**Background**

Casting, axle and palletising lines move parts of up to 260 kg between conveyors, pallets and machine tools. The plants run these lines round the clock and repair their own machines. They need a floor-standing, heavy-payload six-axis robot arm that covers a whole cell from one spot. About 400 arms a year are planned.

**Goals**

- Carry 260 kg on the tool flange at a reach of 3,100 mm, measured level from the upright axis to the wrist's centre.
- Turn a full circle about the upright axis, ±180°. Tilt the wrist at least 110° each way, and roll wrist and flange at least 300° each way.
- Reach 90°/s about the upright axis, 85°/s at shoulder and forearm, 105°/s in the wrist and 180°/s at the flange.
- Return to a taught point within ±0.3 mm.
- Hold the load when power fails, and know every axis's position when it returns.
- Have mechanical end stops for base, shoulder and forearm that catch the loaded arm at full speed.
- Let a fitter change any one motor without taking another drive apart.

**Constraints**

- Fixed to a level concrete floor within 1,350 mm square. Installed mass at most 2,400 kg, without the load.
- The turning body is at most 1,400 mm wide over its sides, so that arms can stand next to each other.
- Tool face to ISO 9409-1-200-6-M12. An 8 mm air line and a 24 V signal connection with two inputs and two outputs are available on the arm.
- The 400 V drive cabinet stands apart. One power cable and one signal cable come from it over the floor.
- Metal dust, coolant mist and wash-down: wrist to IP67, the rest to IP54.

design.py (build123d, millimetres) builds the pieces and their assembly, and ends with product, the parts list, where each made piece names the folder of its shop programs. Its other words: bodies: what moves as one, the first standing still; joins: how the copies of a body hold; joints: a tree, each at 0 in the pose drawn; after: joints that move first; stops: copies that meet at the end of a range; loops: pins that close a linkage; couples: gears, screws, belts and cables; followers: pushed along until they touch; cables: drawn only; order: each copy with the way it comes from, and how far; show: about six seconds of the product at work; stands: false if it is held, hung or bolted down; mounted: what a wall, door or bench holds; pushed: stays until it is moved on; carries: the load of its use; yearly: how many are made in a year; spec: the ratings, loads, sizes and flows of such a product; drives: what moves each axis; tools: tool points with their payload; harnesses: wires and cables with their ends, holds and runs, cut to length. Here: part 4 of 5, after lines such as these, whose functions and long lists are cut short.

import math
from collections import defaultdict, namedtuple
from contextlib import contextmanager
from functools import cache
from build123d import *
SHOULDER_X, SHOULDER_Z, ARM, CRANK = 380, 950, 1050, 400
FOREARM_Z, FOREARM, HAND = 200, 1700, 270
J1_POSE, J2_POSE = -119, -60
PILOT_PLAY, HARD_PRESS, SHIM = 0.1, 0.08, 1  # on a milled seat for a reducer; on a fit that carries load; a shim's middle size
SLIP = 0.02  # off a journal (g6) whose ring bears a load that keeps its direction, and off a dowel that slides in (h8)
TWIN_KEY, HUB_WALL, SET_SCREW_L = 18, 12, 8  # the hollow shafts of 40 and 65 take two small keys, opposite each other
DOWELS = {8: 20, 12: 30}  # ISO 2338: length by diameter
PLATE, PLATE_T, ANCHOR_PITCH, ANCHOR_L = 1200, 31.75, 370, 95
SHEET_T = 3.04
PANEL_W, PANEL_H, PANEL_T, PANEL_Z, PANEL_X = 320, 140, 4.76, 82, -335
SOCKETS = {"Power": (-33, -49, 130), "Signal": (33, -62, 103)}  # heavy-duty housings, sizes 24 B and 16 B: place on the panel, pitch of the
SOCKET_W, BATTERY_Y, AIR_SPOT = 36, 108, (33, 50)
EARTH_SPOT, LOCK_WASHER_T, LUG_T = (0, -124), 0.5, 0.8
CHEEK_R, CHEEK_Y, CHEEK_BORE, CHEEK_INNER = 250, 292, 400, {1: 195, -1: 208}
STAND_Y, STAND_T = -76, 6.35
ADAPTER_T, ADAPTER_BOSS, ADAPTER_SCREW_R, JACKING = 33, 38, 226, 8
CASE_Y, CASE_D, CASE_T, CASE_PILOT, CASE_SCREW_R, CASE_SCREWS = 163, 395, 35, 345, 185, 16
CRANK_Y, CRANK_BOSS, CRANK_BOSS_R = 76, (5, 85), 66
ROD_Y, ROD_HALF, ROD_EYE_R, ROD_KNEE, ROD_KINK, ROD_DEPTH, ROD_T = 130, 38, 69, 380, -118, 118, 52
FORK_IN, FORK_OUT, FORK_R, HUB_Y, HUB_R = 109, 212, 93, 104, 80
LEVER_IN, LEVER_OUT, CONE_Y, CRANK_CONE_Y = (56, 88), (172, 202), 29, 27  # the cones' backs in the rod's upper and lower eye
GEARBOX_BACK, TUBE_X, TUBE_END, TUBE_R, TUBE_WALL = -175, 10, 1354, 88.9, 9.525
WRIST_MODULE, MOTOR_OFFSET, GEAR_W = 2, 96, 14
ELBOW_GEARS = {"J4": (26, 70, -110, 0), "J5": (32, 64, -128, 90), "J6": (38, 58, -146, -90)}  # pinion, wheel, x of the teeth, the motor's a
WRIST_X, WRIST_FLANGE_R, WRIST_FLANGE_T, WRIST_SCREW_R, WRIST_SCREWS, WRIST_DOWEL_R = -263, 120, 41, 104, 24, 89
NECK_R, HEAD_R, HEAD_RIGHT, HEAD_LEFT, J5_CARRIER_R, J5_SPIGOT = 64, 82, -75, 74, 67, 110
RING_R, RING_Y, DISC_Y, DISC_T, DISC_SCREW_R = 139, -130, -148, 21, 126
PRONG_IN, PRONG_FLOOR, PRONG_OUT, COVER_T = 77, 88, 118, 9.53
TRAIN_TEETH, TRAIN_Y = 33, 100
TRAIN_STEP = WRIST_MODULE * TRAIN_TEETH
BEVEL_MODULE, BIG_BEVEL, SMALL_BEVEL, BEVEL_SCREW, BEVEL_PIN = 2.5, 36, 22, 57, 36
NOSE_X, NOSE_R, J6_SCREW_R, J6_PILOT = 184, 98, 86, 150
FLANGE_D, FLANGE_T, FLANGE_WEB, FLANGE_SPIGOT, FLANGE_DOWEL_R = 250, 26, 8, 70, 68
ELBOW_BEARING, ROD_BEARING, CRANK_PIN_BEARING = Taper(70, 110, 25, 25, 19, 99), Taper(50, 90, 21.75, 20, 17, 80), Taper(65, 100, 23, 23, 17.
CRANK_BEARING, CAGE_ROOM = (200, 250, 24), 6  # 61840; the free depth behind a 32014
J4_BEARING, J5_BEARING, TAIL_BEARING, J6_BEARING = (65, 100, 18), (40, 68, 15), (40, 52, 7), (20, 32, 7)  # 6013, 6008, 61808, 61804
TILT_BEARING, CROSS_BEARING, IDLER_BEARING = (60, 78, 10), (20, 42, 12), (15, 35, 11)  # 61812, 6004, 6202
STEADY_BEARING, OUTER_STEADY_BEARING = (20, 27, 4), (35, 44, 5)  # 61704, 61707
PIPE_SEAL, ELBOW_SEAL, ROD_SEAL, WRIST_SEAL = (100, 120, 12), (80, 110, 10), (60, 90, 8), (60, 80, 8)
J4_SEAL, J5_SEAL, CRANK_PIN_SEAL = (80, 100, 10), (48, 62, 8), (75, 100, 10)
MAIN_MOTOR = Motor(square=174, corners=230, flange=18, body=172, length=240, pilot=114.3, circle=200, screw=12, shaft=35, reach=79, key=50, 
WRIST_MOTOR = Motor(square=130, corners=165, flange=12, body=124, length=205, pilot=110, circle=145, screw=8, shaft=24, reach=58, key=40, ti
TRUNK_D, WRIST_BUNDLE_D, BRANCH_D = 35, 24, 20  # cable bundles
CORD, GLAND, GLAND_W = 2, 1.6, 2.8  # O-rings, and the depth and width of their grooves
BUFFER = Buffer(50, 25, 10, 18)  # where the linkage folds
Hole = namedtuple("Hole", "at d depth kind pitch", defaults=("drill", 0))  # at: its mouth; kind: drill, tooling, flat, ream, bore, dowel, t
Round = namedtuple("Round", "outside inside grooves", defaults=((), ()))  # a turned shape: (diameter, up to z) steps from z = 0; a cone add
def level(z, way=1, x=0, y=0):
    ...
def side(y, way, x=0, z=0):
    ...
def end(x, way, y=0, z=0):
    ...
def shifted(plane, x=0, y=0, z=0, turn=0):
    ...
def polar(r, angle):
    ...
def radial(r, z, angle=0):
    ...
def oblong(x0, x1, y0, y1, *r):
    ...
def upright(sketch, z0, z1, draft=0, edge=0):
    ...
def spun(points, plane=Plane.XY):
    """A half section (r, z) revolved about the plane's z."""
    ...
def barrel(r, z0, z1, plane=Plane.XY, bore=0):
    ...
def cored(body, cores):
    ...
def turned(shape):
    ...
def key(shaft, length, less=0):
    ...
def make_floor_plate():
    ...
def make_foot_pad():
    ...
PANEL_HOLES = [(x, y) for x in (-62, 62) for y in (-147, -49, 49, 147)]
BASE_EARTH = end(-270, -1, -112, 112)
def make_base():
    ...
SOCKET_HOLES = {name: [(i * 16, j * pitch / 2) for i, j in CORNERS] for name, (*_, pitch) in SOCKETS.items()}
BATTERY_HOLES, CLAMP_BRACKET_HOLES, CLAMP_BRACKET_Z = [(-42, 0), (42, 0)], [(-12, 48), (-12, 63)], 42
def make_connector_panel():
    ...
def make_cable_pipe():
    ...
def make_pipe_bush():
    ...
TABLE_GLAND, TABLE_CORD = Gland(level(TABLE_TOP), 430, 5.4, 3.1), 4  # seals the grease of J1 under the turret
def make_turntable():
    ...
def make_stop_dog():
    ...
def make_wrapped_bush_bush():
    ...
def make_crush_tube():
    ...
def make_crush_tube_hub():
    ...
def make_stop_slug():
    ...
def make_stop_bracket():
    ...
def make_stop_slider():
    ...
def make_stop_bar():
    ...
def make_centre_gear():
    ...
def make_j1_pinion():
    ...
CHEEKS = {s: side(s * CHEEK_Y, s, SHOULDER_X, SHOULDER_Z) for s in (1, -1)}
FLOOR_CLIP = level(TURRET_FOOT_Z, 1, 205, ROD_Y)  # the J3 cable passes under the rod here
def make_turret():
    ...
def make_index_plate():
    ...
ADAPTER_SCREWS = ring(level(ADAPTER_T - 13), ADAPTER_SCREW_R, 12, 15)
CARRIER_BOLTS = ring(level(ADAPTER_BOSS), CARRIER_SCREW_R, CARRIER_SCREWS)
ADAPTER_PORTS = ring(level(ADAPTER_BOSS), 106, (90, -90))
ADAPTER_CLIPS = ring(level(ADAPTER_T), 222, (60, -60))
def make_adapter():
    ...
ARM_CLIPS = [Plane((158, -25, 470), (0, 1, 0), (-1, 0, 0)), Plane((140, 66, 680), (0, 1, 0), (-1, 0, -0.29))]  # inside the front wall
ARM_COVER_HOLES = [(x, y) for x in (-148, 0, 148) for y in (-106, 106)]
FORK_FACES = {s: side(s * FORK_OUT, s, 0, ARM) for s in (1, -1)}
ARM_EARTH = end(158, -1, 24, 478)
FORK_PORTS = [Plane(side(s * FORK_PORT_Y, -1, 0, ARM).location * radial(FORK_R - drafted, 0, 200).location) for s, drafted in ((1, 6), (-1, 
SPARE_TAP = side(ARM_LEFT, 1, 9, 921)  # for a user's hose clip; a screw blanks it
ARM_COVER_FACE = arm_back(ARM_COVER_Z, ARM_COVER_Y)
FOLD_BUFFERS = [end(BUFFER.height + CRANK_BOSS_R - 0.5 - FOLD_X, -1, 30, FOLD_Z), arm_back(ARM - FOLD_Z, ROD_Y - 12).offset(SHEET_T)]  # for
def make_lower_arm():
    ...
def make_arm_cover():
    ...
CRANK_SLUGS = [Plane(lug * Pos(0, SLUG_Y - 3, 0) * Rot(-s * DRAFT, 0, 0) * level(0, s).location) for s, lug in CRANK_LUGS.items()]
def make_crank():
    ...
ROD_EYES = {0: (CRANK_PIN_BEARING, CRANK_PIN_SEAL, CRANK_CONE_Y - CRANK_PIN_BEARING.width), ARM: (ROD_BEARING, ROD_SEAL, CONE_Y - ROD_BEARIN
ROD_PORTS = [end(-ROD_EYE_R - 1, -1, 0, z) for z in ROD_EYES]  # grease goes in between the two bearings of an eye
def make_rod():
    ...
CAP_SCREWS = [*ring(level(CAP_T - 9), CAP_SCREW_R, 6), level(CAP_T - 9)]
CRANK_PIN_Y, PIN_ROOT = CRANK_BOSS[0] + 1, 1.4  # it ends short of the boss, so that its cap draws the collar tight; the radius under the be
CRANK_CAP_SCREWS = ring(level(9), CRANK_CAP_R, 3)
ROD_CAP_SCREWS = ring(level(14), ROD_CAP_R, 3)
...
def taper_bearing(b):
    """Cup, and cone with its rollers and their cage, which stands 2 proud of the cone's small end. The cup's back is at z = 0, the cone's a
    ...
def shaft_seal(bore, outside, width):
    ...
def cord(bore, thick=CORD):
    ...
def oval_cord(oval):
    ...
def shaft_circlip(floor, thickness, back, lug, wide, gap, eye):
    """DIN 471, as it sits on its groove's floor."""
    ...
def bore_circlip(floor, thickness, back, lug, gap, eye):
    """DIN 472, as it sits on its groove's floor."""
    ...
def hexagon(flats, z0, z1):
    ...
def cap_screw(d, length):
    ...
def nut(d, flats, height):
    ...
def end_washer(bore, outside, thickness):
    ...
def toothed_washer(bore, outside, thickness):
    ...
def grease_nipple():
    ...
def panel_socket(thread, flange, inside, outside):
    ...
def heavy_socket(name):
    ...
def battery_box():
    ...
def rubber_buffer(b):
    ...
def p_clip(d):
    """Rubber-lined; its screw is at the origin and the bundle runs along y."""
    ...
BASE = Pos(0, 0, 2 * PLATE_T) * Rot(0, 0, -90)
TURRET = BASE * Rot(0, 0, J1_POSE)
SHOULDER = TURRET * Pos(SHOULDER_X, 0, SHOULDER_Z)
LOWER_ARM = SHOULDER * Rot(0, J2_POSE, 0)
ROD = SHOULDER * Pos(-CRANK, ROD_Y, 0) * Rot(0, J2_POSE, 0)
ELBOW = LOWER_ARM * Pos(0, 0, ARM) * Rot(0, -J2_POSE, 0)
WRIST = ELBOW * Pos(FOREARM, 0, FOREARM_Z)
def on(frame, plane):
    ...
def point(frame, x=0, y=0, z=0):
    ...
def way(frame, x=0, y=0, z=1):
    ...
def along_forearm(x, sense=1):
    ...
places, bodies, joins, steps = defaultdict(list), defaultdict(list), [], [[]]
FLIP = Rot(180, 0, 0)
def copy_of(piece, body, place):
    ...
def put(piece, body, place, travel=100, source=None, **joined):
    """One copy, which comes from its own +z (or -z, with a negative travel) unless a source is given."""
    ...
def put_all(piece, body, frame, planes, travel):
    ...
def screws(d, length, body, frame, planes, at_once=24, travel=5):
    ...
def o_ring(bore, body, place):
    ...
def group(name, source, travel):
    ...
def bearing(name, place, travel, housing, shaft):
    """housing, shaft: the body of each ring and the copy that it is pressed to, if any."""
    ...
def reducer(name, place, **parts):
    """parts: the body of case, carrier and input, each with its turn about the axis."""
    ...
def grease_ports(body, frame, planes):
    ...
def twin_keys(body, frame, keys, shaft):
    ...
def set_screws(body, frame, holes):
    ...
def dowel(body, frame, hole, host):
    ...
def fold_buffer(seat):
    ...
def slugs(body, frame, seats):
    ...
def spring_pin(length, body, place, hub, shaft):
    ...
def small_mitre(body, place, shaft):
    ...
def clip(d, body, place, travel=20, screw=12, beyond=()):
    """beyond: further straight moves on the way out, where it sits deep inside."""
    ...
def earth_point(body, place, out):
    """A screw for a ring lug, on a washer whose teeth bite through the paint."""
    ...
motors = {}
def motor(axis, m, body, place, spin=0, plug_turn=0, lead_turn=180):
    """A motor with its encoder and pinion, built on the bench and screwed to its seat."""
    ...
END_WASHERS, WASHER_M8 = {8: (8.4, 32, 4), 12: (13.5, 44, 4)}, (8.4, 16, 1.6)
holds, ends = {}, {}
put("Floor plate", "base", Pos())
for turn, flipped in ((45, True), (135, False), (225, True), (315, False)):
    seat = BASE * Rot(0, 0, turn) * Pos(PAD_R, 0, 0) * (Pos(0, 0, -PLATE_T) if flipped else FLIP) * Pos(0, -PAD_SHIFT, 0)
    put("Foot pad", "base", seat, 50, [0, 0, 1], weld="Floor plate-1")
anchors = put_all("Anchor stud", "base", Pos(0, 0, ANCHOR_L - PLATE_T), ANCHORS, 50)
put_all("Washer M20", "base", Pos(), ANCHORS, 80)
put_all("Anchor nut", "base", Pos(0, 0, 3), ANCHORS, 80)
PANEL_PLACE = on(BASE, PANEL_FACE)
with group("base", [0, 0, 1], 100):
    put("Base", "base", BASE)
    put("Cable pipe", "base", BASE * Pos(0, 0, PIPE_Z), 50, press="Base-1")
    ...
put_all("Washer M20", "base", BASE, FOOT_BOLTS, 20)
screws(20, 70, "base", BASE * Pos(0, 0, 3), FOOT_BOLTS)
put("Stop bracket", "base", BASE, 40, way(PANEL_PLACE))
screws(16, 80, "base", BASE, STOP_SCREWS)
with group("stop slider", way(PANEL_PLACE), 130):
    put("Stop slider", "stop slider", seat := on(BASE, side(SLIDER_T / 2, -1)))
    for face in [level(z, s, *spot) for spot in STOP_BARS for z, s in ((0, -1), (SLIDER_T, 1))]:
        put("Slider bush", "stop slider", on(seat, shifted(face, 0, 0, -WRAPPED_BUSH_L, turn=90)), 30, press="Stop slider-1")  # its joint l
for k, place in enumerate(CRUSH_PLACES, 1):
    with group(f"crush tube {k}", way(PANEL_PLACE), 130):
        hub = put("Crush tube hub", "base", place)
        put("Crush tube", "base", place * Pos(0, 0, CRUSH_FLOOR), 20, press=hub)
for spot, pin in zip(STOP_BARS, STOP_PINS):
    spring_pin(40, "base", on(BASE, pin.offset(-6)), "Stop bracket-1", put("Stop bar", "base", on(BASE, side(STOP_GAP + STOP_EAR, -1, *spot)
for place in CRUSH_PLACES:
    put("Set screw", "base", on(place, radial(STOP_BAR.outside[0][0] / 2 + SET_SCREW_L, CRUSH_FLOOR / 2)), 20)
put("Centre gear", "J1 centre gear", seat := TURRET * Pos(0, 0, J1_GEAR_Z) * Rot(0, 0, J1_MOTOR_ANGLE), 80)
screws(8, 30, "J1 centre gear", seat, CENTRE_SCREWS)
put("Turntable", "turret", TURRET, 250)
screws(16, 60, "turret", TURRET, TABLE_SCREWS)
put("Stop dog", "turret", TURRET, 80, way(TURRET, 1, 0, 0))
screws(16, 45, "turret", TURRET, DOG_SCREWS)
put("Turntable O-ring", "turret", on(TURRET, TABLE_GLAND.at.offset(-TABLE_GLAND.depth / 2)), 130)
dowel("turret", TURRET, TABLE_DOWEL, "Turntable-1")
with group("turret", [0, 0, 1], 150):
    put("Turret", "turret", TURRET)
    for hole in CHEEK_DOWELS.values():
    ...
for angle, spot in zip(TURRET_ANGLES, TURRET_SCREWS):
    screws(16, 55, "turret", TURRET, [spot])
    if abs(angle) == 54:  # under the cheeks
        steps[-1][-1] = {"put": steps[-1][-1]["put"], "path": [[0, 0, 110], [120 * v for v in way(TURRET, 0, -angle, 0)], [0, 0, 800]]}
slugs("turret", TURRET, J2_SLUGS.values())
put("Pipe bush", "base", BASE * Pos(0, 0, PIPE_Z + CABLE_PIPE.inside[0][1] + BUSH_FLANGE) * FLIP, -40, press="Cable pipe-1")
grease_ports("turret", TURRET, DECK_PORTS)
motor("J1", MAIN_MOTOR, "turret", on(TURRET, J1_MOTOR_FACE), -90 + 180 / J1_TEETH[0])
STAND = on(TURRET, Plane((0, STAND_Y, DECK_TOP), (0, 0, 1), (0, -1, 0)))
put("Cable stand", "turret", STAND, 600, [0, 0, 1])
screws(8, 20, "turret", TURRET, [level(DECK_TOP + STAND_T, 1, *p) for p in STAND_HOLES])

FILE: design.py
# Lower arm, crank and rod go between the cheeks as one, then a drive from each side
with group("arm and crank", [0, 0, 1], 600):
    put("Lower arm", "lower arm", LOWER_ARM)
    fold_buffer(FOLD_BUFFERS[0])
    for port in FORK_PORTS:
        put("Grease nipple", "lower arm", on(LOWER_ARM, port), 20)
    screws(8, 16, "lower arm", LOWER_ARM, [SPARE_TAP])
    bearing("Crank bearing", on(SHOULDER, side(CRANK_Y, 1)), 40, ("crank", None), ("lower arm", "Lower arm-1"))
    put("Crank", "crank", SHOULDER, 60, way(SHOULDER, 0, 1, 0))
    slugs("crank", SHOULDER, CRANK_SLUGS)
    put("Crank pin", "crank", on(SHOULDER, side(CRANK_PIN_Y, 1, -CRANK)), 90, press="Crank-1")
    put("Crank cap", "crank", seat := on(SHOULDER, side(CRANK_BOSS[0], -1, -CRANK)), 20)
    screws(12, 30, "crank", seat, CRANK_CAP_SCREWS)
    with group("rod", way(ROD, 0, 1, 0), 100):
        put("Rod", "rod", ROD)
        for z, name, link, pin in ((0, "Crank pin", "crank", "Crank pin-1"), (ARM, "Rod", "forearm", "Lever pin-1")):
            _, seal, land = ROD_EYES[z]
            for s in (1, -1):  # the lips of the pivots' seals point outward: dirt stays out, and old grease is pressed past them
                bearing(f"{name} bearing", on(ROD, side(s * land, s, 0, z)), 40, ("rod", "Rod-1"), (link, pin))
                put(f"{name} seal", "rod", on(ROD, side(s * (ROD_HALF - seal[2]), s, 0, z)), 20, press="Rod-1")
        for port in ROD_PORTS:
            put("Grease nipple", "rod", on(ROD, port), 20)
    put("Shim 50", "crank", on(SHOULDER, side(ROD_Y + CRANK_CONE_Y - SHIM, 1, -CRANK)), 20)
    put("Rod cap", "crank", seat := on(SHOULDER, side(ROD_Y + CRANK_CONE_Y, 1, -CRANK)), 20)
    screws(8, 30, "crank", seat, ROD_CAP_SCREWS)
for k, (axis, s, link, frame) in enumerate((("J2", -1, "lower arm", LOWER_ARM), ("J3", 1, "crank", SHOULDER)), 1):
    case, adapter = on(frame, side(s * CASE_Y, s)), on(TURRET, shifted(CHEEKS[s], turn=90 * s))
    with group(f"{axis} drive", way(case), 180):
        reducer("Shoulder", case, case=(link, 0), carrier=("turret", 90 * s + (J2_POSE if s < 0 else 0)))
        dowel(link, case, CASE_DOWELS["Shoulder"], f"Shoulder reducer case-{k}")
    screws(12, 55, link, case, CASE_BOLTS)
    seat = on(adapter * Pos(0, 0, CASE_Y - CHEEK_Y), CARRIER_DOWELS["Shoulder"].at.offset(-DOWELS[12] / 2))
    put("Slip dowel", "turret", seat, DOWELS[12], glue=f"Shoulder reducer carrier-{k}")  # no anvil can back the carrier, so it slides in with retaining compound
    put("Adapter", "turret", adapter, 40)
    screws(12, 40, "turret", adapter, ADAPTER_SCREWS)
    screws(20, 65, "turret", adapter, CARRIER_BOLTS)
    grease_ports("turret", adapter, ADAPTER_PORTS)
    motor(axis, MAIN_MOTOR, "turret", adapter * Pos(0, 0, ADAPTER_BOSS))
    motors[axis]["clip"] = on(adapter, shifted(ADAPTER_CLIPS[s < 0], turn=-35 * s))

# Elbow
with group("elbow housing", [0, 0, 1], 300):
    put("Elbow housing", "forearm", ELBOW)
    for s in (1, -1):
        bearing("Elbow bearing", on(ELBOW, side(s * (HUB_Y - ELBOW_SEAT), s)), 50, ("forearm", "Elbow housing-1"), ("lower arm", None))
        put("Elbow seal", "forearm", on(ELBOW, side(s * (HUB_Y - ELBOW_SEAL[2]), s)), 20, press="Elbow housing-1")
for face in FORK_FACES.values():
    put("Elbow pin", "lower arm", on(LOWER_ARM, face.offset(-SHIM)) * FLIP, -160)
    put("Shim 60", "lower arm", on(LOWER_ARM, face.offset(-SHIM)), 20)
    put("Elbow cap", "lower arm", on(LOWER_ARM, face), 20)
    screws(8, 20, "lower arm", on(LOWER_ARM, face), CAP_SCREWS)
put("Lever pin", "forearm", on(ELBOW, side(LEVER_OUT[1] + PIN_HEAD, -1, -CRANK)) * Rot(0, 0, 90), -150)
put("Pin keeper", "forearm", on(ELBOW, side(LEVER_OUT[1], 1, KEEPER_X, KEEPER_Z)), 20)
screws(8, 16, "forearm", ELBOW, [p.offset(KEEPER_T) for p in KEEPER_SEATS])
put("Shim 40", "forearm", on(ELBOW, side(PIN_SLEEVE_Y + SLEEVE_FLOOR, 1, -CRANK)), -40)
put("Pin sleeve", "forearm", seat := on(ELBOW, side(PIN_SLEEVE_Y, 1, -CRANK)), -60)
screws(16, 40, "forearm", seat, [level(0, -1)])

# Forearm: tube, J4 reducer, three nested shafts and the wrist body
TUBE, J4_SEAT = along_forearm(TUBE_X), along_forearm(TUBE_END)
FORWARD = way(TUBE)
dowel("forearm", ELBOW, HOUSING_DOWEL, "Elbow housing-1")

with group("forearm", FORWARD, 200):
    put("Forearm tube", "forearm", TUBE)
    for spot in TUBE_BOSSES:
        put("Forearm boss", "forearm", on(TUBE, spot.offset(-FOREARM_BOSS.outside[0][1])), 20, weld="Forearm tube-1")
    for piece, travel, root in zip(("Forearm flange", "Forearm collar"), (-60, 60), WELD_ROOTS):  # pressed in up to the stops of a jig, which allow for shrinkage; MAG, in three passes
        casting = put(piece, "forearm", TUBE, travel, weld="Forearm tube-1")
        steps[-1].append({"put": [filler := copy_of("Girth weld", "forearm", on(TUBE, root))], "in_place": "poured"})
        joins.extend([filler, other, "weld"] for other in (casting, "Forearm tube-1"))
    grease_ports("forearm", TUBE, TUBE_PORTS)
    put("Vent plug", "forearm", on(TUBE, COLLAR_PORT), 20)
    put("J4 seal", "forearm", TUBE * Pos(0, 0, BULKHEAD - J4_SEAL[2]), 220, press="Forearm collar-1")
    with group("J4 drive", FORWARD, 1500):
        reducer("J4", J4_SEAT, case=("forearm", 0), carrier=("wrist", 0), input=("J4 shaft", 0))
        dowel("forearm", J4_SEAT, CASE_DOWELS["J4"], "J4 reducer case-1")
        put("J5 seal", "J4 shaft", J4_SEAT * Pos(0, 0, J5_SEAL_Z), 60, press="J4 reducer input-1")
        with group("J4 shaft", way(TUBE, 0, 0, -1), 50):
            put("J4 shaft", "J4 shaft", along_forearm(J4_TUBE.start))
            put("J4 tail", "J4 shaft", along_forearm(J4_LINE.start), -50, press="J4 shaft-1")
            twin_keys("J4 shaft", seat := along_forearm(J4_LINE.end - J4_NOSE_L), J4_NOSE_KEYS, put("J4 nose", "J4 shaft", seat, 50, press="J4 shaft-1"))
        set_screws("J4 shaft", J4_SEAT, J4_INPUT_TAPS)
    screws(10, 40, "forearm", J4_SEAT, J4_BOLTS)
    put("Bearing plate", "forearm", along_forearm(0), -130)
    bearing("J4 bearing", along_forearm(0), -130, ("forearm", None), ("J4 shaft", "J4 tail-1"))
    put("J4 spacer", "J4 shaft", along_forearm(J4_LINE.hub + HUB_L), -110)
    with group("J5 shaft", way(TUBE, 0, 0, -1), 1800):
        put("J5 shaft", "J5 shaft", along_forearm(J5_TUBE.start))
        for k, x in enumerate(STEADY_X[::-1], 1):
            with group(f"J5 steady {k}", way(TUBE, 0, 0, -1), 1200):
                housing = put("Outer steady ring", "J4 shaft", along_forearm(x))
                bearing("Outer steady bearing", along_forearm(x), -20, ("J4 shaft", housing), ("J5 shaft", None))
                for gland in STEADY_GLANDS:
                    put("O-ring 49", "J4 shaft", along_forearm(x + gland.start + gland.width / 2), 20)
            joins.append([f"Outer steady bearing inner ring-{k}", "J5 shaft-1", "glue"])
        put("J5 tail", "J5 shaft", along_forearm(J5_LINE.start), -50, press="J5 shaft-1")
        put("J5 nose", "J5 shaft", along_forearm(J5_LINE.end - J5_NOSE_L), 50, press="J5 shaft-1")
    bearing("J5 bearing", on(WRIST, end(SLEEVE_X, 1)), 240, ("wrist", None), ("J5 shaft", "J5 nose-1"))
    put("Neck sleeve", "wrist", seat := on(WRIST, end(SLEEVE_X, 1)), 240)
    screws(6, 35, "wrist", seat, SLEEVE_SCREWS)
    bearing("J5 bearing", on(WRIST, end(SLEEVE_X + SLEEVE_L - J5_BEARING[2], 1)), 60, ("wrist", None), ("J5 shaft", "J5 nose-1"))
    put("Shim 40", "J5 shaft", on(WRIST, end(SLEEVE_X + SLEEVE_L, 1)), 60)  # picked for the mitre gears' backlash; it keeps the hub off the bearing's outer ring
    twin_keys("J5 shaft", along_forearm(J5_LINE.end - J5_NOSE_L), J5_NOSE_KEYS, "J5 nose-1")
    put("Big mitre gear", "J5 shaft", seat := on(WRIST, end(0, -1)), -40)
    set_screws("J5 shaft", seat, BIG_BEVEL_TAPS)
    with group("J6 shaft", FORWARD, 1900):
        bar = put("J6 shaft", "J6 shaft", along_forearm(J6_LINE.start))
        for x, sense in zip(STEADY_X, (-1, 1)):
            bearing("Steady bearing", along_forearm(x, sense), 660, ("J5 shaft", None), ("J6 shaft", bar))
        bearing("J6 bearing", along_forearm(J5_LINE.end - J6_BEARING[2]), 40, ("J5 shaft", None), ("J6 shaft", bar))
        put("Shim 20x2", "J6 shaft", along_forearm(J5_LINE.end), 40)  # picked for the mitre gears' backlash
        small_mitre("J6 shaft", seat, bar)
    bearing("J6 bearing", along_forearm(J5_LINE.start), -50, ("J5 shaft", None), ("J6 shaft", bar))
    bearing("Tail bearing", along_forearm(J4_LINE.start), -90, ("J4 shaft", None), ("J5 shaft", "J5 tail-1"))
    dowel("wrist", J4_SEAT, CARRIER_DOWELS["J4"], "J4 reducer carrier-1")
    put("Wrist body", "wrist", WRIST, 280, FORWARD)
    for k in range(0, WRIST_SCREWS, 3):
        put_all("Washer M8", "wrist", WRIST, WRIST_BOLTS[k:k + 3], 40)  # 300 HV: they spread the preload over the aluminium
    screws(8, 60, "wrist", WRIST, [p.offset(WASHER_M8[2]) for p in WRIST_BOLTS], 3)
    for axis, line, keys in (("J4", J4_LINE, J4_TAIL_KEYS), ("J5", J5_LINE, J5_TAIL_KEYS)):
        twin_keys(f"{axis} shaft", along_forearm(line.start), keys, f"{axis} tail-1")
        put(f"{axis} wheel", f"{axis} shaft", along_forearm(wheel_sizes(axis)[2]), -110)
        put(f"Shaft circlip {line.journal}", f"{axis} shaft", along_forearm(line.hub, -1), 80, snap=f"{axis} tail-1")
    put("Shim 20", "J6 shaft", along_forearm(J5_LINE.start - SHIM), -50)  # picked for the shaft's end play
    spring_pin(40, "J6 shaft", on(seat := along_forearm(J6_LINE.hub), radial(20, WHEEL_PIN)), put("J6 wheel", "J6 shaft", seat, -50), bar)
    o_ring(166, "forearm", TUBE * Pos(0, 0, -GLAND) * FLIP)
screws(12, 45, "forearm", TUBE, TUBE_BOLTS, 1)
for axis, (pinion, wheel, _, angle) in ELBOW_GEARS.items():
    gap_faces_pinion = (angle * wheel / 360) % 1 > 0.25
    spin = angle + 180 - (135 if angle > 0 else -45) + (0 if gap_faces_pinion else 180 / pinion)
    motor(axis, WRIST_MOTOR, "forearm", on(ELBOW, WRIST_MOTOR_FACES[axis]), spin, *{"J4": (-90, 90), "J5": (90, -135), "J6": (-90, 90)}[axis])
for piece, port in zip(("Vent plug", "Grease nipple", "Vent plug"), GEARBOX_PORTS):
    put(piece, "forearm", on(ELBOW, port), 20)
OUTLET = on(ELBOW, side(-OUTLET_Y - SHEET_T, 1, OUTLET_X))
OUTLETS = [on(OUTLET, end(0, -1, y, z)) for y, z, _ in OUTLET_BRACKET.flange_holes]
with group("outlet bracket", way(OUTLET, 0, 0, -1), 120):
    put("Outlet bracket", "forearm", OUTLET)
    for piece, seat in zip(("Tool socket", "Air fitting"), OUTLETS):
        put(piece, "forearm", seat, 30)
        put("Socket nut M16", "forearm", seat * Pos(0, 0, -SHEET_T) * FLIP, 30)
put_all("Button screw", "forearm", ELBOW, [side(-OUTLET_Y - SHEET_T, -1, *p) for p in BRACKET_HOLES], 21)  # low heads pass the arm's fork

# Wrist: the tilting housing slides over the body's head; J5 drive from the right, J6 train from the left
LEFT, J5_SEAT, J6_SEAT = way(WRIST, 0, 1, 0), on(WRIST, side(HEAD_RIGHT, -1)), on(WRIST, end(NOSE_X, 1))
bearing("Tilt bearing", on(WRIST, side(HEAD_LEFT - WRIST_SEAL[2] - TILT_BEARING[2], 1)), 30, ("wrist", "Wrist body-1"), ("hand", None))
put("Wrist seal", "wrist", on(WRIST, side(HEAD_LEFT, -1)), -20, press="Wrist body-1")
put("Tilt housing", "hand", WRIST, 260, FORWARD)
dowel("wrist", WRIST, HEAD_DOWEL, "Wrist body-1")
with group("J5 drive", way(J5_SEAT), 130):
    reducer("J5", J5_SEAT, case=("hand", 0), carrier=("wrist", 0), input=("J5 input", 180 / BIG_BEVEL))
    dowel("hand", J5_SEAT, CASE_DOWELS["J5"], "J5 reducer case-1")
    put("Shim 40", "J5 input", on(WRIST, side(-MITRE_BACK - SHIM, 1)), 60)  # picked with the other
    twin_keys("J5 input", J5_SEAT * Rot(0, 0, 180 / BIG_BEVEL), J5_INPUT_KEYS, "J5 reducer input-1")
    put("Big mitre gear", "J5 input", seat := on(WRIST, side(0, -1)) * Rot(0, 0, 180 / BIG_BEVEL), -40)
    set_screws("J5 input", seat, BIG_BEVEL_TAPS)
screws(10, 90, "wrist", J5_SEAT, J5_BOLTS)
put("J5 disc", "hand", seat := on(WRIST, side(DISC_Y, -1)), 20)
screws(10, 50, "hand", seat, DISC_SCREWS)
put("Vent plug", "hand", on(seat, DISC_PORT), 20)
for k, x in enumerate(CROSS_X):
    shaft, seat = f"cross shaft {k + 1}", on(WRIST, side(0, 1, x))
    with group(f"cartridge {k + 1}", LEFT, 110):
        put("Cartridge", "hand", seat * Pos(0, 0, CARTRIDGE_Y))
        put("O-ring 57", "hand", seat * Pos(0, 0, CARTRIDGE_Y + CARTRIDGE_GROOVE.start + CARTRIDGE_GROOVE.width / 2), -50)
        bearing("Cross bearing", seat * Pos(0, 0, CARTRIDGE_Y), -20, ("hand", None), (shaft, f"Cross shaft-{k + 1}"))
        spindle = put("Cross shaft", shaft, seat * Pos(0, 0, CROSS_Y), 90)
        bearing("Cross bearing", seat * Pos(0, 0, CARTRIDGE_Y + CARTRIDGE_L - CROSS_BEARING[2]), 50, ("hand", None), (shaft, spindle))
        small_mitre(shaft, seat, spindle)
        put("Cross shaft key", shaft, on(seat * Pos(0, 0, CROSS_Y), CROSS_KEY_SEAT), 10, press=spindle)
    screws(5, 16, "hand", seat * Pos(0, 0, CARTRIDGE_Y), CARTRIDGE_SCREWS)
    put("Train gear", shaft, seat * Pos(0, 0, TRAIN_Y - TRAIN_HUB), 40)
    put("Shaft circlip 20", shaft, seat * Pos(0, 0, TRAIN_Y + GEAR_W), 20, snap=spindle)
put("Idler pin", "hand", on(WRIST, side(PRONG_IN, 1, TRAIN_STEP)), 50, press="Tilt housing-1")
with group("idler", LEFT, 40):
    put("Idler", "idler", seat := on(WRIST, side(TRAIN_Y - IDLER_HUB, 1, TRAIN_STEP)))
    bearing("Idler bearing", seat * Pos(0, 0, IDLER_HUB), -30, ("idler", "Idler-1"), ("hand", None))
    put("Bore circlip 35", "idler", seat * Pos(0, 0, IDLER_HUB) * FLIP, 20, snap="Idler-1")
put("Shaft circlip 15", "hand", seat * Pos(0, 0, IDLER_HUB + IDLER_BEARING[2]), 20, snap="Idler pin-1")
put("Cover O-ring", "hand", on(WRIST, COVER_GROOVE.at.offset(GLAND / 2)), 20)
put("Side cover", "hand", seat := on(WRIST, side(PRONG_OUT, 1)), 20)
screws(6, 16, "hand", seat, COVER_SCREWS)
put("Vent plug", "hand", on(seat, COVER_PORT), 20)
put("Vent plug", "hand", on(WRIST, NOSE_PORT), 20)  # the wrist is one grease room; a nipple takes the place of one plug to fill it
with group("J6 drive", FORWARD, 60):
    reducer("J6", J6_SEAT, case=("hand", 0), carrier=("flange", 0), input=("J6 input", 0))
    dowel("hand", J6_SEAT, CASE_DOWELS["J6"], "J6 reducer case-1")
    small_mitre("J6 input", on(WRIST, end(CROSS_X[1], 1)), "J6 reducer input-1")
screws(8, 45, "hand", J6_SEAT, J6_BOLTS)
dowel("flange", J6_SEAT, CARRIER_DOWELS["J6"], "J6 reducer carrier-1")
put("Tool flange", "flange", seat := on(WRIST, end(HAND - FLANGE_T, 1)), 20)
screws(10, 20, "flange", seat, FLANGE_SCREWS)

# The harness is drawn in and plugged; then it is clamped from the base upward, and the covers go on
ends["base earth"] = earth_point("base", on(BASE, BASE_EARTH), -1)
ends["arm earth"] = earth_point("lower arm", on(LOWER_ARM, ARM_EARTH), 1)
for unit in motors.values():
    unit["power plug"] = put(f"{unit['size']} power plug", unit["body"], unit["power"], 15)
    unit["signal plug"] = put("Encoder plug", unit["body"], unit["signal"], 12)
with group("connector panel", way(PANEL_PLACE), 230):
    put("Connector panel", "base", PANEL_PLACE)
    for name, (x, y, _) in SOCKETS.items():
        put(f"{name} socket", "base", seat := PANEL_PLACE * Pos(x, y, PANEL_T), 30)
        screws(4, 8, "base", seat, [level(4, 1, *p) for p in SOCKET_HOLES[name]])
    ends["panel earth"] = earth_point("base", on(PANEL_PLACE, level(0, -1, *EARTH_SPOT)), -1)
    put("Battery box", "base", seat := PANEL_PLACE * Pos(0, BATTERY_Y, PANEL_T), 30)
    screws(4, 8, "base", seat, [level(4, 1, *p) for p in BATTERY_HOLES])
    put("Air fitting", "base", PANEL_PLACE * Pos(*AIR_SPOT, PANEL_T), 30)
    put("Socket nut M16", "base", PANEL_PLACE * Pos(*AIR_SPOT, 0) * FLIP, 30)
    put("Clamp bracket", "base", seat := BASE * Pos(PANEL_X, 0, CLAMP_BRACKET_Z), 30, way(BASE, 1, 0, 0))
    screws(6, 12, "base", PANEL_PLACE, [level(-PANEL_T, -1, *p) for p in CLAMP_BRACKET_HOLES])
    holds["base"] = clip(TRUNK_D, "base", on(seat, BASE_CLIP), screw=8)
screws(6, 16, "base", PANEL_PLACE, [level(PANEL_T, 1, *p) for p in PANEL_HOLES])
OVER_THE_TUB = [900 * v for v in way(TURRET, -1, 0, 0)]
holds["trunk"] = clip(TRUNK_D, "turret", on(STAND, STAND_CLIPS[0]), 50, 8, [[0, 0, 30], OVER_THE_TUB])  # closed with the trunk untwisted at J1 = 0
holds["stand"] = clip(WRIST_BUNDLE_D, "turret", on(STAND, STAND_CLIPS[1]), 18, 8, [[0, 0, -20], OVER_THE_TUB])
holds["stand back"] = clip(BRANCH_D, "turret", on(STAND, STAND_CLIPS[2]), 100, 8, [[0, 0, 200], OVER_THE_TUB])
holds["floor"] = clip(BRANCH_D, "turret", on(TURRET, FLOOR_CLIP), 200, 12, [[0, 0, 60], OVER_THE_TUB])
for axis in ("J2", "J3"):
    holds[axis] = clip(BRANCH_D, "turret", motors[axis]["clip"])
for k, spot in enumerate(ARM_CLIPS, 1):
    holds[f"arm{k}"] = clip(WRIST_BUNDLE_D, "lower arm", on(LOWER_ARM, spot), 250)
holds["elbow"] = clip(WRIST_BUNDLE_D, "forearm", on(ELBOW, LEVER_CLIP))
put("Arm cover", "lower arm", seat := on(LOWER_ARM, ARM_COVER_FACE), 20)
screws(6, 12, "lower arm", seat, [level(SHEET_T, 1, *p) for p in ARM_COVER_HOLES])
fold_buffer(FOLD_BUFFERS[1])

# ---- Wiring. The controller's cabinet is left out: all of it arrives at the two sockets in the base.
# Rails: U, V, W of each axis, three-phase from that axis's channel of the amplifier: 27 A (78 at peak) for J1 to J3, 8 A (24 at peak) for J4 to J6;
#   at 1.5 N m an ampere a motor gives back 363 V at 4,000 rpm, and J2, the fastest of the main motors, 349 V at its full speed;
#   brakes 90 V DC, 0.4 A each, from the amplifier's brake outputs; encoders 5 V, 0.1 A each, from the amplifier, with one RS-485 pair each;
#   6 V from the fused battery box keeps the turn counters alive; tool 24 V, 1 A, with two inputs and two outputs.
# The cabinet's 40 A breaker guards the supply, and the amplifier guards each motor against overload. Each motor, the panel, the base and the lower arm have their own earth wire.
# The two-channel stop chain (cabinet and pendant buttons, gate of the fence) opens the amplifier's contactors and the brake supply, and the springs shut the brakes.
# Each motor has a jacketed 600 V cable with four cores and a brake pair, which its plug's gland grips and seals.
# J1 twists the trunk by 260 degrees a metre along its axis, which the cables of 7 mm and less bear. The three thick ones lose their jackets above the trunk's clamp,
#   and go down as loose cores in the trunk's closed PUR sleeve.
# The signals go in screened twisted pairs. Each screen has a contact of its own, and is earthed in the cabinet and at the motor's frame or the tool.
MOTOR_CORES = [("U", "brown"), ("V", "black"), ("PE", "green-yellow"), ("BK+", "red"), ("BK-", "blue"), ("W", "grey")]  # as the plugs' inserts are marked: 1, 2, earth, 4, 5, 6; the earth contact leads, and is bonded to the shell
ENCODER_CORES = [("+5V", "red"), ("GND", "black"), ("DA", "green"), ("DB", "yellow"), ("VBAT", "orange"), ("GND", "blue"), ("SCREEN", "screen")]
TOOL_CORES = [("+24V", "brown", 1), ("0V", "blue", 1), ("RO1", "white", 0.2), ("RO2", "green", 0.2), ("RI1", "yellow", 0.01), ("RI2", "grey", 0.01), ("SCREEN", "screen", 0)]
SIGNAL_CABLE = "3x2x0.25 screened twisted pair robot cable"
runs, cables, wires, leads = [], [], [], []


def leaves(place, at, out):
    return {"at": point(place, *at), "out": way(place, *out)}


def fork(name, frame, at, along):
    holds[name] = {"at": point(frame, *at), "along": way(frame, *along), "body": "base" if frame is BASE else "turret" if frame is TURRET else "forearm"}


def run(start, length, finish, frame=None, *through, cover=None):
    via = [start, length, *[point(frame, *p) for p in through], finish]
    runs.append({"via": via, "cover": cover} if cover else via)


for name, pins, amps, mm2 in (("Power", 39, 40, 10), ("Signal", 72, 10, 2.5)):  # the contacts for the wrist motors and the brakes are smaller
    ends[name.lower()] = {"on": "Connector panel-1", "drawn": f"{name} socket-1", "by": f"heavy-duty {pins}", "amps": amps, "mm2": mm2, "fitted_in_place": True, "keyed": "size",
                          **leaves(PANEL_PLACE, (*SOCKETS[name][:2], PANEL_T - 14), (0, 0, -1))}
wires += [["PE", f"power.{pin}", f"{name} earth.1", f"{size} mm2 green-yellow PTFE flex"] for pin, (name, size) in enumerate((("base", 6), ("panel", 6), ("arm", 2.5)), 37)]
ends["battery"] = {"on": "Battery box-1", "by": "solder", "pitch": 0.8, "fitted_in_place": True, **leaves(PANEL_PLACE, (0, BATTERY_Y, PANEL_T), (0, 0, -1))}
ends["air in"] = {"on": "Air fitting-2", "by": "fitting", **leaves(PANEL_PLACE, (*AIR_SPOT, PANEL_T - 14), (0, 0, -1))}
ends["tool"] = {"on": "Outlet bracket-1", "drawn": "Tool socket-1", "by": "M12 8", "keyed": "a socket", **leaves(OUTLETS[0], (0, 0, -14), (0, 0, -1))}
ends["air out"] = {"on": "Air fitting-1", "by": "fitting", **leaves(OUTLETS[1], (0, 0, -14), (0, 0, -1))}

for k, (axis, unit) in enumerate(motors.items()):
    plug, size, amps, jacket = ("M40 6", 10, 27, 13.5) if unit["m"] is MAIN_MOTOR else ("M17 6", 1.5, 8, 7)
    for kind, host, by, (_, rise, tail, _) in (("power", unit["housing"], plug, PLUGS[unit["m"]]), ("signal", unit["socket"], "M12 8", PLUGS["encoder"])):
        ends[f"{axis} {kind}"] = {"on": host, "drawn": unit[f"{kind} plug"], "by": by, "keyed": "axis label and length", **leaves(unit[kind], (-tail, 0, rise), (-1, 0, 0))}
    cores, stripped = [], unit["m"] is MAIN_MOTOR
    for n, (net, colour) in enumerate(MOTOR_CORES, 1):
        mm2, load = (0.5, 0.4) if net.startswith("BK") else (size, amps * (net != "PE"))
        cores.append([net := net if net == "PE" else f"{axis} {net}", str(6 * k + n), str(n), f"{colour} {mm2} mm2", load])
        if stripped:
            wires.append([net, f"power.{6 * k + n}", f"turret fork.{6 * k + n}", f"{mm2} mm2 {colour} PTFE flex 600 V", load])
    cables.append({"kind": f"4x{size}+2x0.5 PTFE robot cable 600 V", "d": jacket, "from": "turret fork" if stripped else "power", "to": f"{axis} power", "cores": cores})
    cables.append({"kind": SIGNAL_CABLE, "from": "signal", "to": f"{axis} signal", "cores": [[f"{axis} {net}", str(7 * k + n), str(n), colour, 0.1] for n, (net, colour) in enumerate(ENCODER_CORES, 1)]})
    wires += [[f"{axis} {net}", f"battery.{2 * k + n}", f"signal.{7 * k + 4 + n}", f"AWG26 {colour}", 0.01] for n, (net, colour) in enumerate(ENCODER_CORES[4:6], 1)]
    cups = on(unit["rear"], cap_socket(unit["m"]))
    leads.append({"name": f"{axis} encoder", "after": unit["board"],
                  "ends": {"board": {"board": unit["board"], "ref": "J1"},
                           "socket": {"on": unit["socket"], "by": "solder", **leaves(cups, (0, 0, -10), (0, 0, -1)), "pins": {str(n + 1): point(cups, *polar(2.75, 360 / 7 * n), -10) for n in range(7)}}},
                  "runs": [["board", 70, "socket"]], "wires": [[net, f"board.{n}", f"socket.{n}", f"AWG28 {colour.replace('screen', 'grey')} PTFE", 0.1] for n, (net, colour) in enumerate(ENCODER_CORES, 1)]})
cables += [{"kind": SIGNAL_CABLE, "from": "signal", "to": "tool", "cores": [[net, str(42 + n), str(n), colour, amps] for n, (net, colour, amps) in enumerate(TOOL_CORES, 1)]},
           {"kind": "PU hose 8x6", "d": 8, "from": "air in", "to": "air out"}]

# In the base, and up through J1, where the trunk twists
fork("panel fork", BASE, (-190, 0, 63), (1, 0, 0))
run("power", 165, "panel fork")
run("panel earth", 230, "panel fork", BASE, (-318, -122, 42), (-270, -90, 40))
run("base earth", 300, "panel fork", BASE, (-272, -112, 50), (-280, -80, 10), (-290, -30, 20), (-250, -6, 56))
run("signal", 175, "panel fork")
run("battery", 200, "panel fork", cover="sleeve")
run("air in", 170, "panel fork")
run("panel fork", 62, "base", cover="sleeve")
run("base", 930, "trunk", BASE, (-50, 0, 40), (16, 0, 56), (30, 0, 120), (0, 0, 260), (0, 0, 480), cover="sleeve")

# In the turret, to the three main motors
ends["turret fork"] = {"by": "strip", "at": point(TURRET, 17.5, STAND_Y + 20, 812), "along": way(TURRET), "body": "turret"}
fork("J1 fork", TURRET, (-150, -24, 838), (-0.9, 0.3, -0.3))
run("trunk", 22, "turret fork", cover="sleeve")
run("turret fork", 230, "J1 fork", TURRET, (0, -54, 862), (-50, -50, 878), (-110, -40, 856), cover="sleeve")
run("J1 fork", 440, "J1 power", TURRET, (-222, -10, 790), (-242, -22, 700), (-238, -22, 620), (-228, 18, 574), (-216, 56, 606))
run("J1 fork", 330, "J1 signal", TURRET, (-188, 8, 846), (-222, 56, 848), (-228, 74, 806), (-204, 40, 777))
run("turret fork", 570, "J2", TURRET, (6, -46, 850), (-28, -42, 862), (-54, -78, 856), (-50, -156, 828), (-6, -240, 796), (60, -318, 798), cover="sleeve")
run("turret fork", 390, "stand back", TURRET, (28, -66, 858), (38, -106, 882), (44, -144, 846), (45, -128, 770), (45, -94, 700), cover="sleeve")
run("stand back", 455, "floor", TURRET, (62, -94, 586), (130, -86, 540), (182, -30, 476), (187, 60, 420), cover="sleeve")
run("floor", 725, "J3", TURRET, (182, 190, 422), (140, 216, 462), (78, 204, 528), (20, 200, 590), (-8, 206, 654), (-5, 252, 668), (32, 306, 662), (92, 325, 728), (126, 336, 812), cover="sleeve")
for axis, s in (("J2", -1), ("J3", 1)):
    fork(f"{axis} fork", TURRET, (345, s * 396, 808), (0.6, s * 0.7, -0.4))
    run(axis, 210, f"{axis} fork", TURRET, (235, s * 358, 872), (300, s * 370, 840), cover="sleeve")
    run(f"{axis} fork", 101, f"{axis} power")
    run(f"{axis} fork", 335, f"{axis} signal", TURRET, (382, s * 480, 758), (382, s * 570, 752), (380, s * 612, 805))

# Across the shoulder's axis, inside the lower arm, and across the elbow's axis
run("turret fork", 140, "stand", cover="sleeve")
run("stand", 800, "arm1", LOWER_ARM, (-70, -46, 40), (40, -46, 10), (120, -46, 120), (136, -46, 340), cover="grey sleeve")
run("arm1", 240, "arm2", cover="grey sleeve")
run("arm1", 150, "arm earth", LOWER_ARM, (146, -36, 512), (150, -8, 530), (154, 20, 514))
run("arm2", 760, "elbow", ELBOW, (160, 36, -15), (0, 33, 4), (-150, 38, 24), cover="grey sleeve")

# Behind the elbow, to the wrist motors and the tool outlets
fork("elbow fork", ELBOW, (-299.5, 43.5, 47.7), (-1, 0, 0.18))
holds["bracket"] = {"tie": "Outlet bracket-1", "at": point(ELBOW, OUTLET_X + SHEET_T / 2, TIE_Y - OUTLET_Y - SHEET_T, 116), "along": way(ELBOW, 0, -1, 0)}
fork("J6 fork", ELBOW, (OUTLET_X + SHEET_T / 2, -119, 116), (0, -1, 0))
fork("J4 fork", ELBOW, (-385, -190, 292), (0, 1, 0.3))
run("elbow", 29, "elbow fork", cover="sleeve")
run("elbow fork", 160, "tool")
run("elbow fork", 180, "air out")
run("elbow fork", 300, "J5 power", ELBOW, (-352, 12, 54), (-400, 10, 76), (-392, 56, 94), (-360, 108, 84))
run("elbow fork", 270, "J5 signal", ELBOW, (-360, 22, 62), (-414, 36, 90), (-424, 92, 98))
run("elbow fork", 220, "bracket", ELBOW, (-366, 22, 80), (-408, -30, 116), cover="sleeve")
run("bracket", 42, "J6 fork", cover="sleeve")
run("J6 fork", 222, "J6 power", ELBOW, (-388, -200, 146), (-356, -218, 208))
run("J6 fork", 155, "J6 signal", ELBOW, (-416, -168, 136), (-420, -173, 182))
run("J6 fork", 297, "J4 fork", ELBOW, (-404, -220, 146), (-392, -246, 228), cover="sleeve")
run("J4 fork", 117, "J4 power")
run("J4 fork", 160, "J4 signal", ELBOW, (-414, -106, 294))


def copies(piece, shape):
    return [place * shape for place in places[piece]]


if __name__ == "__main__":
    j1, shoulder, j4, j5, j6 = j1_reducer(), shoulder_reducer(), j4_reducer(), j5_reducer(), j6_reducer()
    assembly = Compound(children=[
        *copies("Floor plate", make_floor_plate()),  # Floor plate
        *copies("Foot pad", make_foot_pad()),  # Foot pad
        *copies("Base", make_base()),  # Base
        *copies("Cable pipe", make_cable_pipe()),  # Cable pipe
        *copies("Connector panel", make_connector_panel()),  # Connector panel
        *copies("Clamp bracket", make_clamp_bracket()),  # Clamp bracket
        *copies("Pipe bush", make_pipe_bush()),  # Pipe bush
        *copies("Centre gear", make_centre_gear()),  # Centre gear
        *copies("Turntable", make_turntable()),  # Turntable
        *copies("Stop dog", make_stop_dog()),  # Stop dog
        *copies("Stop bracket", make_stop_bracket()),  # Stop bracket
        *copies("Stop slider", make_stop_slider()),  # Stop slider
        *copies("Stop bar", make_stop_bar()),  # Stop bar
        *copies("Crush tube", make_crush_tube()),  # Crush tube
        *copies("Crush tube hub", make_crush_tube_hub()),  # Crush tube hub
        *copies("Stop slug", make_stop_slug()),  # Stop slug
        *copies("Index plate", make_index_plate()),  # Index plate
        *copies("Turret", make_turret()),  # Turret
        *copies("Encoder board", make_encoder_board()),  # Encoder board
        *copies("Main encoder cap", make_main_encoder_cap()),  # Main encoder cap
        *copies("Main cap gasket", make_main_cap_gasket()),  # Main cap gasket
        *copies("J1 pinion", make_j1_pinion()),  # J1 pinion
        *copies("Cable stand", make_cable_stand()),  # Cable stand
        *copies("Lower arm", make_lower_arm()),  # Lower arm
        *copies("Arm cover", make_arm_cover()),  # Arm cover
        *copies("Crank", make_crank()),  # Crank
        *copies("Crank pin", make_crank_pin()),  # Crank pin
        *copies("Crank cap", make_crank_cap()),  # Crank cap
        *copies("Adapter", make_adapter()),  # Adapter
        *copies("Elbow housing", make_elbow_housing()),  # Elbow housing
        *copies("Elbow pin", make_elbow_pin()),  # Elbow pin
        *copies("Elbow cap", make_elbow_cap()),  # Elbow cap
        *copies("Rod", make_rod()),  # Rod
        *copies("Rod cap", make_rod_cap()),  # Rod cap
        *copies("Lever pin", make_lever_pin()),  # Lever pin
        *copies("Pin keeper", make_pin_keeper()),  # Pin keeper
        *copies("Pin sleeve", make_pin_sleeve()),  # Pin sleeve
        *copies("Forearm tube", make_forearm_tube()),  # Forearm tube
        *copies("Forearm flange", make_forearm_flange()),  # Forearm flange
        *copies("Forearm collar", make_forearm_collar()),  # Forearm collar
        *copies("Forearm boss", make_forearm_boss()),  # Forearm boss
        *copies("J4 shaft", make_j4_shaft()),  # J4 shaft
        *copies("J4 tail", make_j4_tail()),  # J4 tail
        *copies("J4 nose", make_j4_nose()),  # J4 nose
        *copies("Bearing plate", make_bearing_plate()),  # Bearing plate
        *copies("J5 shaft", make_j5_shaft()),  # J5 shaft
        *copies("J5 tail", make_j5_tail()),  # J5 tail
        *copies("J5 nose", make_j5_nose()),  # J5 nose
        *copies("Neck sleeve", make_neck_sleeve()),  # Neck sleeve
        *copies("J6 shaft", make_j6_shaft()),  # J6 shaft
        *copies("Outer steady ring", make_outer_steady_ring()),  # Outer steady ring
        *copies("J4 spacer", make_j4_spacer()),  # J4 spacer
        *copies("Wrist body", make_wrist_body()),  # Wrist body
        *copies("J4 wheel", make_j4_wheel()),  # J4 wheel
        *copies("J5 wheel", make_j5_wheel()),  # J5 wheel
        *copies("J6 wheel", make_j6_wheel()),  # J6 wheel
        *copies("Wrist encoder cap", make_wrist_encoder_cap()),  # Wrist encoder cap
        *copies("Wrist cap gasket", make_wrist_cap_gasket()),  # Wrist cap gasket
        *copies("J4 pinion", make_j4_pinion()),  # J4 pinion
        *copies("J5 pinion", make_j5_pinion()),  # J5 pinion
        *copies("J6 pinion", make_j6_pinion()),  # J6 pinion
        *copies("Outlet bracket", make_outlet_bracket()),  # Outlet bracket
        *copies("Tilt housing", make_tilt_housing()),  # Tilt housing
        *copies("J5 disc", make_j5_disc()),  # J5 disc
        *copies("Cartridge", make_cartridge()),  # Cartridge
        *copies("Cross shaft", make_cross_shaft()),  # Cross shaft
        *copies("Train gear", make_train_gear()),  # Train gear
        *copies("Idler pin", make_idler_pin()),  # Idler pin
        *copies("Idler", make_idler()),  # Idler
        *copies("Side cover", make_side_cover()),  # Side cover
        *copies("Tool flange", make_tool_flange()),  # Tool flange
        *copies("Main motor housing", motor_housing(MAIN_MOTOR)),  # Main motor housing
        *copies("Main motor stator", motor_stator(MAIN_MOTOR)),  # Main motor stator
        *copies("Main motor brake", motor_brake(MAIN_MOTOR)),  # Main motor brake
        *copies("Main motor rotor", motor_rotor(MAIN_MOTOR)),  # Main motor rotor
        *copies("Main motor key", key(MAIN_MOTOR.shaft, MAIN_MOTOR.key)),  # Main motor key
        *copies("Main power plug", angled_plug(*PLUGS[MAIN_MOTOR])),  # Main power plug
        *copies("Wrist motor housing", motor_housing(WRIST_MOTOR)),  # Wrist motor housing
        *copies("Wrist motor stator", motor_stator(WRIST_MOTOR)),  # Wrist motor stator
        *copies("Wrist motor brake", motor_brake(WRIST_MOTOR)),  # Wrist motor brake
        *copies("Wrist motor rotor", motor_rotor(WRIST_MOTOR)),  # Wrist motor rotor
        *copies("Wrist motor key", key(WRIST_MOTOR.shaft, WRIST_MOTOR.key)),  # Wrist motor key
        *copies("Wrist power plug", angled_plug(*PLUGS[WRIST_MOTOR])),  # Wrist power plug
        *copies("J1 reducer case", j1[0]),  # J1 reducer case
        *copies("J1 reducer carrier", j1[1]),  # J1 reducer carrier
        *copies("J1 reducer input", j1[2]),  # J1 reducer input
        *copies("Shoulder reducer case", shoulder[0]),  # Shoulder reducer case
        *copies("Shoulder reducer carrier", shoulder[1]),  # Shoulder reducer carrier
        *copies("Shoulder reducer input", shoulder[2]),  # Shoulder reducer input
        *copies("J4 reducer case", j4[0]),  # J4 reducer case
        *copies("J4 reducer carrier", j4[1]),  # J4 reducer carrier
        *copies("J4 reducer input", j4[2]),  # J4 reducer input
        *copies("J5 reducer case", j5[0]),  # J5 reducer case
        *copies("J5 reducer carrier", j5[1]),  # J5 reducer carrier
        *copies("J5 reducer input", j5[2]),  # J5 reducer input
        *copies("J6 reducer case", j6[0]),  # J6 reducer case
        *copies("J6 reducer carrier", j6[1]),  # J6 reducer carrier
        *copies("J6 reducer input", j6[2]),  # J6 reducer input
        *copies("Elbow bearing outer ring", taper_bearing(ELBOW_BEARING)[0]),  # Elbow bearing outer ring
        *copies("Elbow bearing inner ring", taper_bearing(ELBOW_BEARING)[1]),  # Elbow bearing inner ring
        *copies("Rod bearing outer ring", taper_bearing(ROD_BEARING)[0]),  # Rod bearing outer ring
        *copies("Rod bearing inner ring", taper_bearing(ROD_BEARING)[1]),  # Rod bearing inner ring
        *copies("Crank pin bearing outer ring", taper_bearing(CRANK_PIN_BEARING)[0]),  # Crank pin bearing outer ring
        *copies("Crank pin bearing inner ring", taper_bearing(CRANK_PIN_BEARING)[1]),  # Crank pin bearing inner ring
        *copies("Crank bearing outer ring", ball_bearing(*CRANK_BEARING)[0]),  # Crank bearing outer ring
        *copies("Crank bearing inner ring", ball_bearing(*CRANK_BEARING)[1]),  # Crank bearing inner ring
        *copies("J4 bearing outer ring", ball_bearing(*J4_BEARING)[0]),  # J4 bearing outer ring
        *copies("J4 bearing inner ring", ball_bearing(*J4_BEARING)[1]),  # J4 bearing inner ring
        *copies("J5 bearing outer ring", ball_bearing(*J5_BEARING)[0]),  # J5 bearing outer ring
        *copies("J5 bearing inner ring", ball_bearing(*J5_BEARING)[1]),  # J5 bearing inner ring
        *copies("Tail bearing outer ring", ball_bearing(*TAIL_BEARING)[0]),  # Tail bearing outer ring
        *copies("Tail bearing inner ring", ball_bearing(*TAIL_BEARING)[1]),  # Tail bearing inner ring
        *copies("J6 bearing outer ring", ball_bearing(*J6_BEARING)[0]),  # J6 bearing outer ring
        *copies("J6 bearing inner ring", ball_bearing(*J6_BEARING)[1]),  # J6 bearing inner ring
        *copies("Steady bearing outer ring", ball_bearing(*STEADY_BEARING)[0]),  # Steady bearing outer ring
        *copies("Steady bearing inner ring", ball_bearing(*STEADY_BEARING)[1]),  # Steady bearing inner ring
        *copies("Outer steady bearing outer ring", ball_bearing(*OUTER_STEADY_BEARING)[0]),  # Outer steady bearing outer ring
        *copies("Outer steady bearing inner ring", ball_bearing(*OUTER_STEADY_BEARING)[1]),  # Outer steady bearing inner ring
        *copies("Tilt bearing outer ring", ball_bearing(*TILT_BEARING)[0]),  # Tilt bearing outer ring
        *copies("Tilt bearing inner ring", ball_bearing(*TILT_BEARING)[1]),  # Tilt bearing inner ring
        *copies("Cross bearing outer ring", ball_bearing(*CROSS_BEARING)[0]),  # Cross bearing outer ring
        *copies("Cross bearing inner ring", ball_bearing(*CROSS_BEARING)[1]),  # Cross bearing inner ring
        *copies("Idler bearing outer ring", ball_bearing(*IDLER_BEARING)[0]),  # Idler bearing outer ring
        *copies("Idler bearing inner ring", ball_bearing(*IDLER_BEARING)[1]),  # Idler bearing inner ring
        *copies("Pipe seal", shaft_seal(*PIPE_SEAL)),  # Pipe seal
        *copies("Elbow seal", shaft_seal(*ELBOW_SEAL)),  # Elbow seal
        *copies("Rod seal", shaft_seal(*ROD_SEAL)),  # Rod seal
        *copies("Crank pin seal", shaft_seal(*CRANK_PIN_SEAL)),  # Crank pin seal
        *copies("Wrist seal", shaft_seal(*WRIST_SEAL)),  # Wrist seal
        *copies("J4 seal", shaft_seal(*J4_SEAL)),  # J4 seal
        *copies("J5 seal", shaft_seal(*J5_SEAL)),  # J5 seal
        *copies("Cover O-ring", oval_cord(COVER_GROOVE)),  # Cover O-ring
        *copies("O-ring 49", cord(49)),  # O-ring 49
        *copies("O-ring 57", cord(57)),  # O-ring 57
        *copies("O-ring 116", cord(116)),  # O-ring 116
        *copies("O-ring 125", cord(125)),  # O-ring 125
        *copies("O-ring 154", cord(154)),  # O-ring 154
        *copies("O-ring 166", cord(166)),  # O-ring 166
        *copies("O-ring 228", cord(228)),  # O-ring 228
        *copies("O-ring 349", cord(349)),  # O-ring 349
        *copies("Turntable O-ring", cord(TABLE_GLAND.bore, TABLE_CORD)),  # Turntable O-ring
        *copies("O-ring 450", cord(450)),  # O-ring 450
        *copies("Big mitre gear", big_mitre_gear()),  # Big mitre gear
        *copies("Small mitre gear", mitre_gear(SMALL_BEVEL, 11, 20, CROSS_Y, 16, CARTRIDGE_Y, [Hole(radial(16, BEVEL_PIN), 6, 32)])),  # Small mitre gear
        *copies("Cross shaft key", key(CROSS_BEARING[0], CROSS_KEY)),  # Cross shaft key
        *copies("Shaft key", key(J5_LINE.journal, TWIN_KEY)),  # Shaft key
        *copies("Dowel 8", turned(Round([(8, DOWELS[8])]))),  # Dowel 8
        *copies("Dowel 12", turned(Round([(12, DOWELS[12])]))),  # Dowel 12
        *copies("Slip dowel", turned(Round([(12 - SLIP, DOWELS[12])]))),  # Slip dowel
        *copies("Spring pin 6x32", barrel(3, -32, 0, bore=1.8)),  # Spring pin 6x32
        *copies("Spring pin 6x40", barrel(3, -40, 0, bore=1.8)),  # Spring pin 6x40
        *copies("Set screw", cored(barrel(3, -SET_SCREW_L, 0), [hexagon(3, -3, 0)])),  # Set screw
        *copies("End washer M8", end_washer(*END_WASHERS[8])),  # End washer M8
        *copies("End washer M12", end_washer(*END_WASHERS[12])),  # End washer M12
        *copies("Shim 20", end_washer(20.1, 28, SHIM)),  # Shim 20
        *copies("Shim 20x2", end_washer(20.1, 28, 2)),  # Shim 20x2
        *copies("Shim 40", end_washer(40, 49.9, SHIM)),  # Shim 40
        *copies("Shim 50", end_washer(50, 62, SHIM)),  # Shim 50
        *copies("Shim 60", end_washer(60, 75, SHIM)),  # Shim 60
        *copies("Shaft circlip 15", shaft_circlip(14.3, 1, 2.2, 3.6, 3.4, 3.3, 1.7)),  # Shaft circlip 15
        *copies("Shaft circlip 20", shaft_circlip(19, 1.2, 2.6, 4, 4, 3.6, 2)),  # Shaft circlip 20
        *copies("Shaft circlip 40", shaft_circlip(37.5, 1.75, 4.4, 6, 6, 6, 2.5)),  # Shaft circlip 40
        *copies("Shaft circlip 65", shaft_circlip(62, 2.5, 6.3, 7.8, 8, 8, 3)),  # Shaft circlip 65
        *copies("Bore circlip 35", bore_circlip(37, 1.5, 3.4, 5.4, 6.8, 2.5)),  # Bore circlip 35
        *copies("Anchor stud", barrel(10, -ANCHOR_L, 0)),  # Anchor stud
        *copies("Washer M20", end_washer(21, 37, 3)),  # Washer M20

        *copies("Washer M8", end_washer(*WASHER_M8)),  # Washer M8
        *copies("Anchor nut", nut(20, 30, 18)),  # Anchor nut
        *copies("Socket nut M10", nut(10, 16, 5)),  # Socket nut M10
        *copies("Socket nut M16", nut(16, 24, 8)),  # Socket nut M16
        *copies("Buffer 50", rubber_buffer(BUFFER)),  # Buffer 50
        *copies("Slider bush", make_wrapped_bush_bush()),  # Slider bush
        *copies("Girth weld", girth_weld()),  # Girth weld
        *copies("Grease nipple", grease_nipple()),  # Grease nipple
        *copies("Vent plug", cored(spun([(0, -8), (5, -8), (5, 0), (7, 0), (7, 3), (0, 3)]), [hexagon(5, -2, 3)])),  # Vent plug
        *copies("Power socket", heavy_socket("Power")),  # Power socket
        *copies("Signal socket", heavy_socket("Signal")),  # Signal socket
        *copies("Battery box", battery_box()),  # Battery box
        *copies("Warning plate", upright(oblong(-WARNING_PLATE[0] / 2, WARNING_PLATE[0] / 2, -WARNING_PLATE[1] / 2, WARNING_PLATE[1] / 2, 3), 0, WARNING_PLATE[2])),  # Warning plate
        *copies("Encoder socket", panel_socket(10, 15, 10, 11)),  # Encoder socket
        *copies("Encoder plug", angled_plug(*PLUGS["encoder"])),  # Encoder plug
        *copies("Tool socket", panel_socket(16, 26, 14, 22)),  # Tool socket
        *copies("Air fitting", cored(panel_socket(16, 24, 14, 22), [barrel(3, -14, 22)])),  # Air fitting
        *copies("Cable clamp 35", p_clip(TRUNK_D)),  # Cable clamp 35
        *copies("Cable clamp 24", p_clip(WRIST_BUNDLE_D)),  # Cable clamp 24
        *copies("Cable clamp 20", p_clip(BRANCH_D)),  # Cable clamp 20
        *copies("Earth lock washer", toothed_washer(4.3, 8, LOCK_WASHER_T)),  # Earth lock washer
        *copies("Button screw", cored(spun([(0, -16), (4, -16), (4, 0), (7, 0), (7, 4.4, 3.7), (0, 4.4)]), [hexagon(5, 1.6, 4.4)])),  # Button screw
        *copies("Earth screw", cap_screw(4, 6)),  # Earth screw
        *copies("Screw M3x6", cap_screw(3, 6)),  # Screw M3x6
        *copies("Screw M4x8", cap_screw(4, 8)),  # Screw M4x8
        *copies("Screw M4x30", cap_screw(4, 30)),  # Screw M4x30
        *copies("Screw M5x16", cap_screw(5, 16)),  # Screw M5x16
        *copies("Screw M6x8", cap_screw(6, 8)),  # Screw M6x8
        *copies("Screw M6x12", cap_screw(6, 12)),  # Screw M6x12
        *copies("Screw M6x16", cap_screw(6, 16)),  # Screw M6x16
        *copies("Screw M6x35", cap_screw(6, 35)),  # Screw M6x35
        *copies("Screw M8x16", cap_screw(8, 16)),  # Screw M8x16
        *copies("Screw M8x20", cap_screw(8, 20)),  # Screw M8x20
        *copies("Screw M8x25", cap_screw(8, 25)),  # Screw M8x25
        *copies("Screw M8x30", cap_screw(8, 30)),  # Screw M8x30
        *copies("Screw M8x45", cap_screw(8, 45)),  # Screw M8x45
        *copies("Screw M8x60", cap_screw(8, 60)),  # Screw M8x60
        *copies("Screw M10x20", cap_screw(10, 20)),  # Screw M10x20
        *copies("Screw M10x40", cap_screw(10, 40)),  # Screw M10x40
        *copies("Screw M10x50", cap_screw(10, 50)),  # Screw M10x50
        *copies("Screw M10x90", cap_screw(10, 90)),  # Screw M10x90
        *copies("Screw M12x30", cap_screw(12, 30)),  # Screw M12x30
        *copies("Screw M12x35", cap_screw(12, 35)),  # Screw M12x35
        *copies("Screw M12x40", cap_screw(12, 40)),  # Screw M12x40
        *copies("Screw M12x45", cap_screw(12, 45)),  # Screw M12x45
        *copies("Screw M12x55", cap_screw(12, 55)),  # Screw M12x55
        *copies("Screw M12x120", cap_screw(12, 120)),  # Screw M12x120
        *copies("Screw M16x40", cap_screw(16, 40)),  # Screw M16x40
        *copies("Screw M16x45", cap_screw(16, 45)),  # Screw M16x45
        *copies("Screw M16x55", cap_screw(16, 55)),  # Screw M16x55
        *copies("Screw M16x60", cap_screw(16, 60)),  # Screw M16x60
        *copies("Screw M16x80", cap_screw(16, 80)),  # Screw M16x80
        *copies("Screw M20x65", cap_screw(20, 65)),  # Screw M20x65
        *copies("Screw M20x70", cap_screw(20, 70)),  # Screw M20x70
    ])


# ---- The product
WHITE, IRON, GEAR_STEEL, PIN_STEEL = "#e6e8e8 paint", "ductile iron", "case-hardening steel 16MnCr5", "alloy steel 42CrMo4"  # the 42CrMo4 is bought tempered; the A356 castings leave the foundry in T6
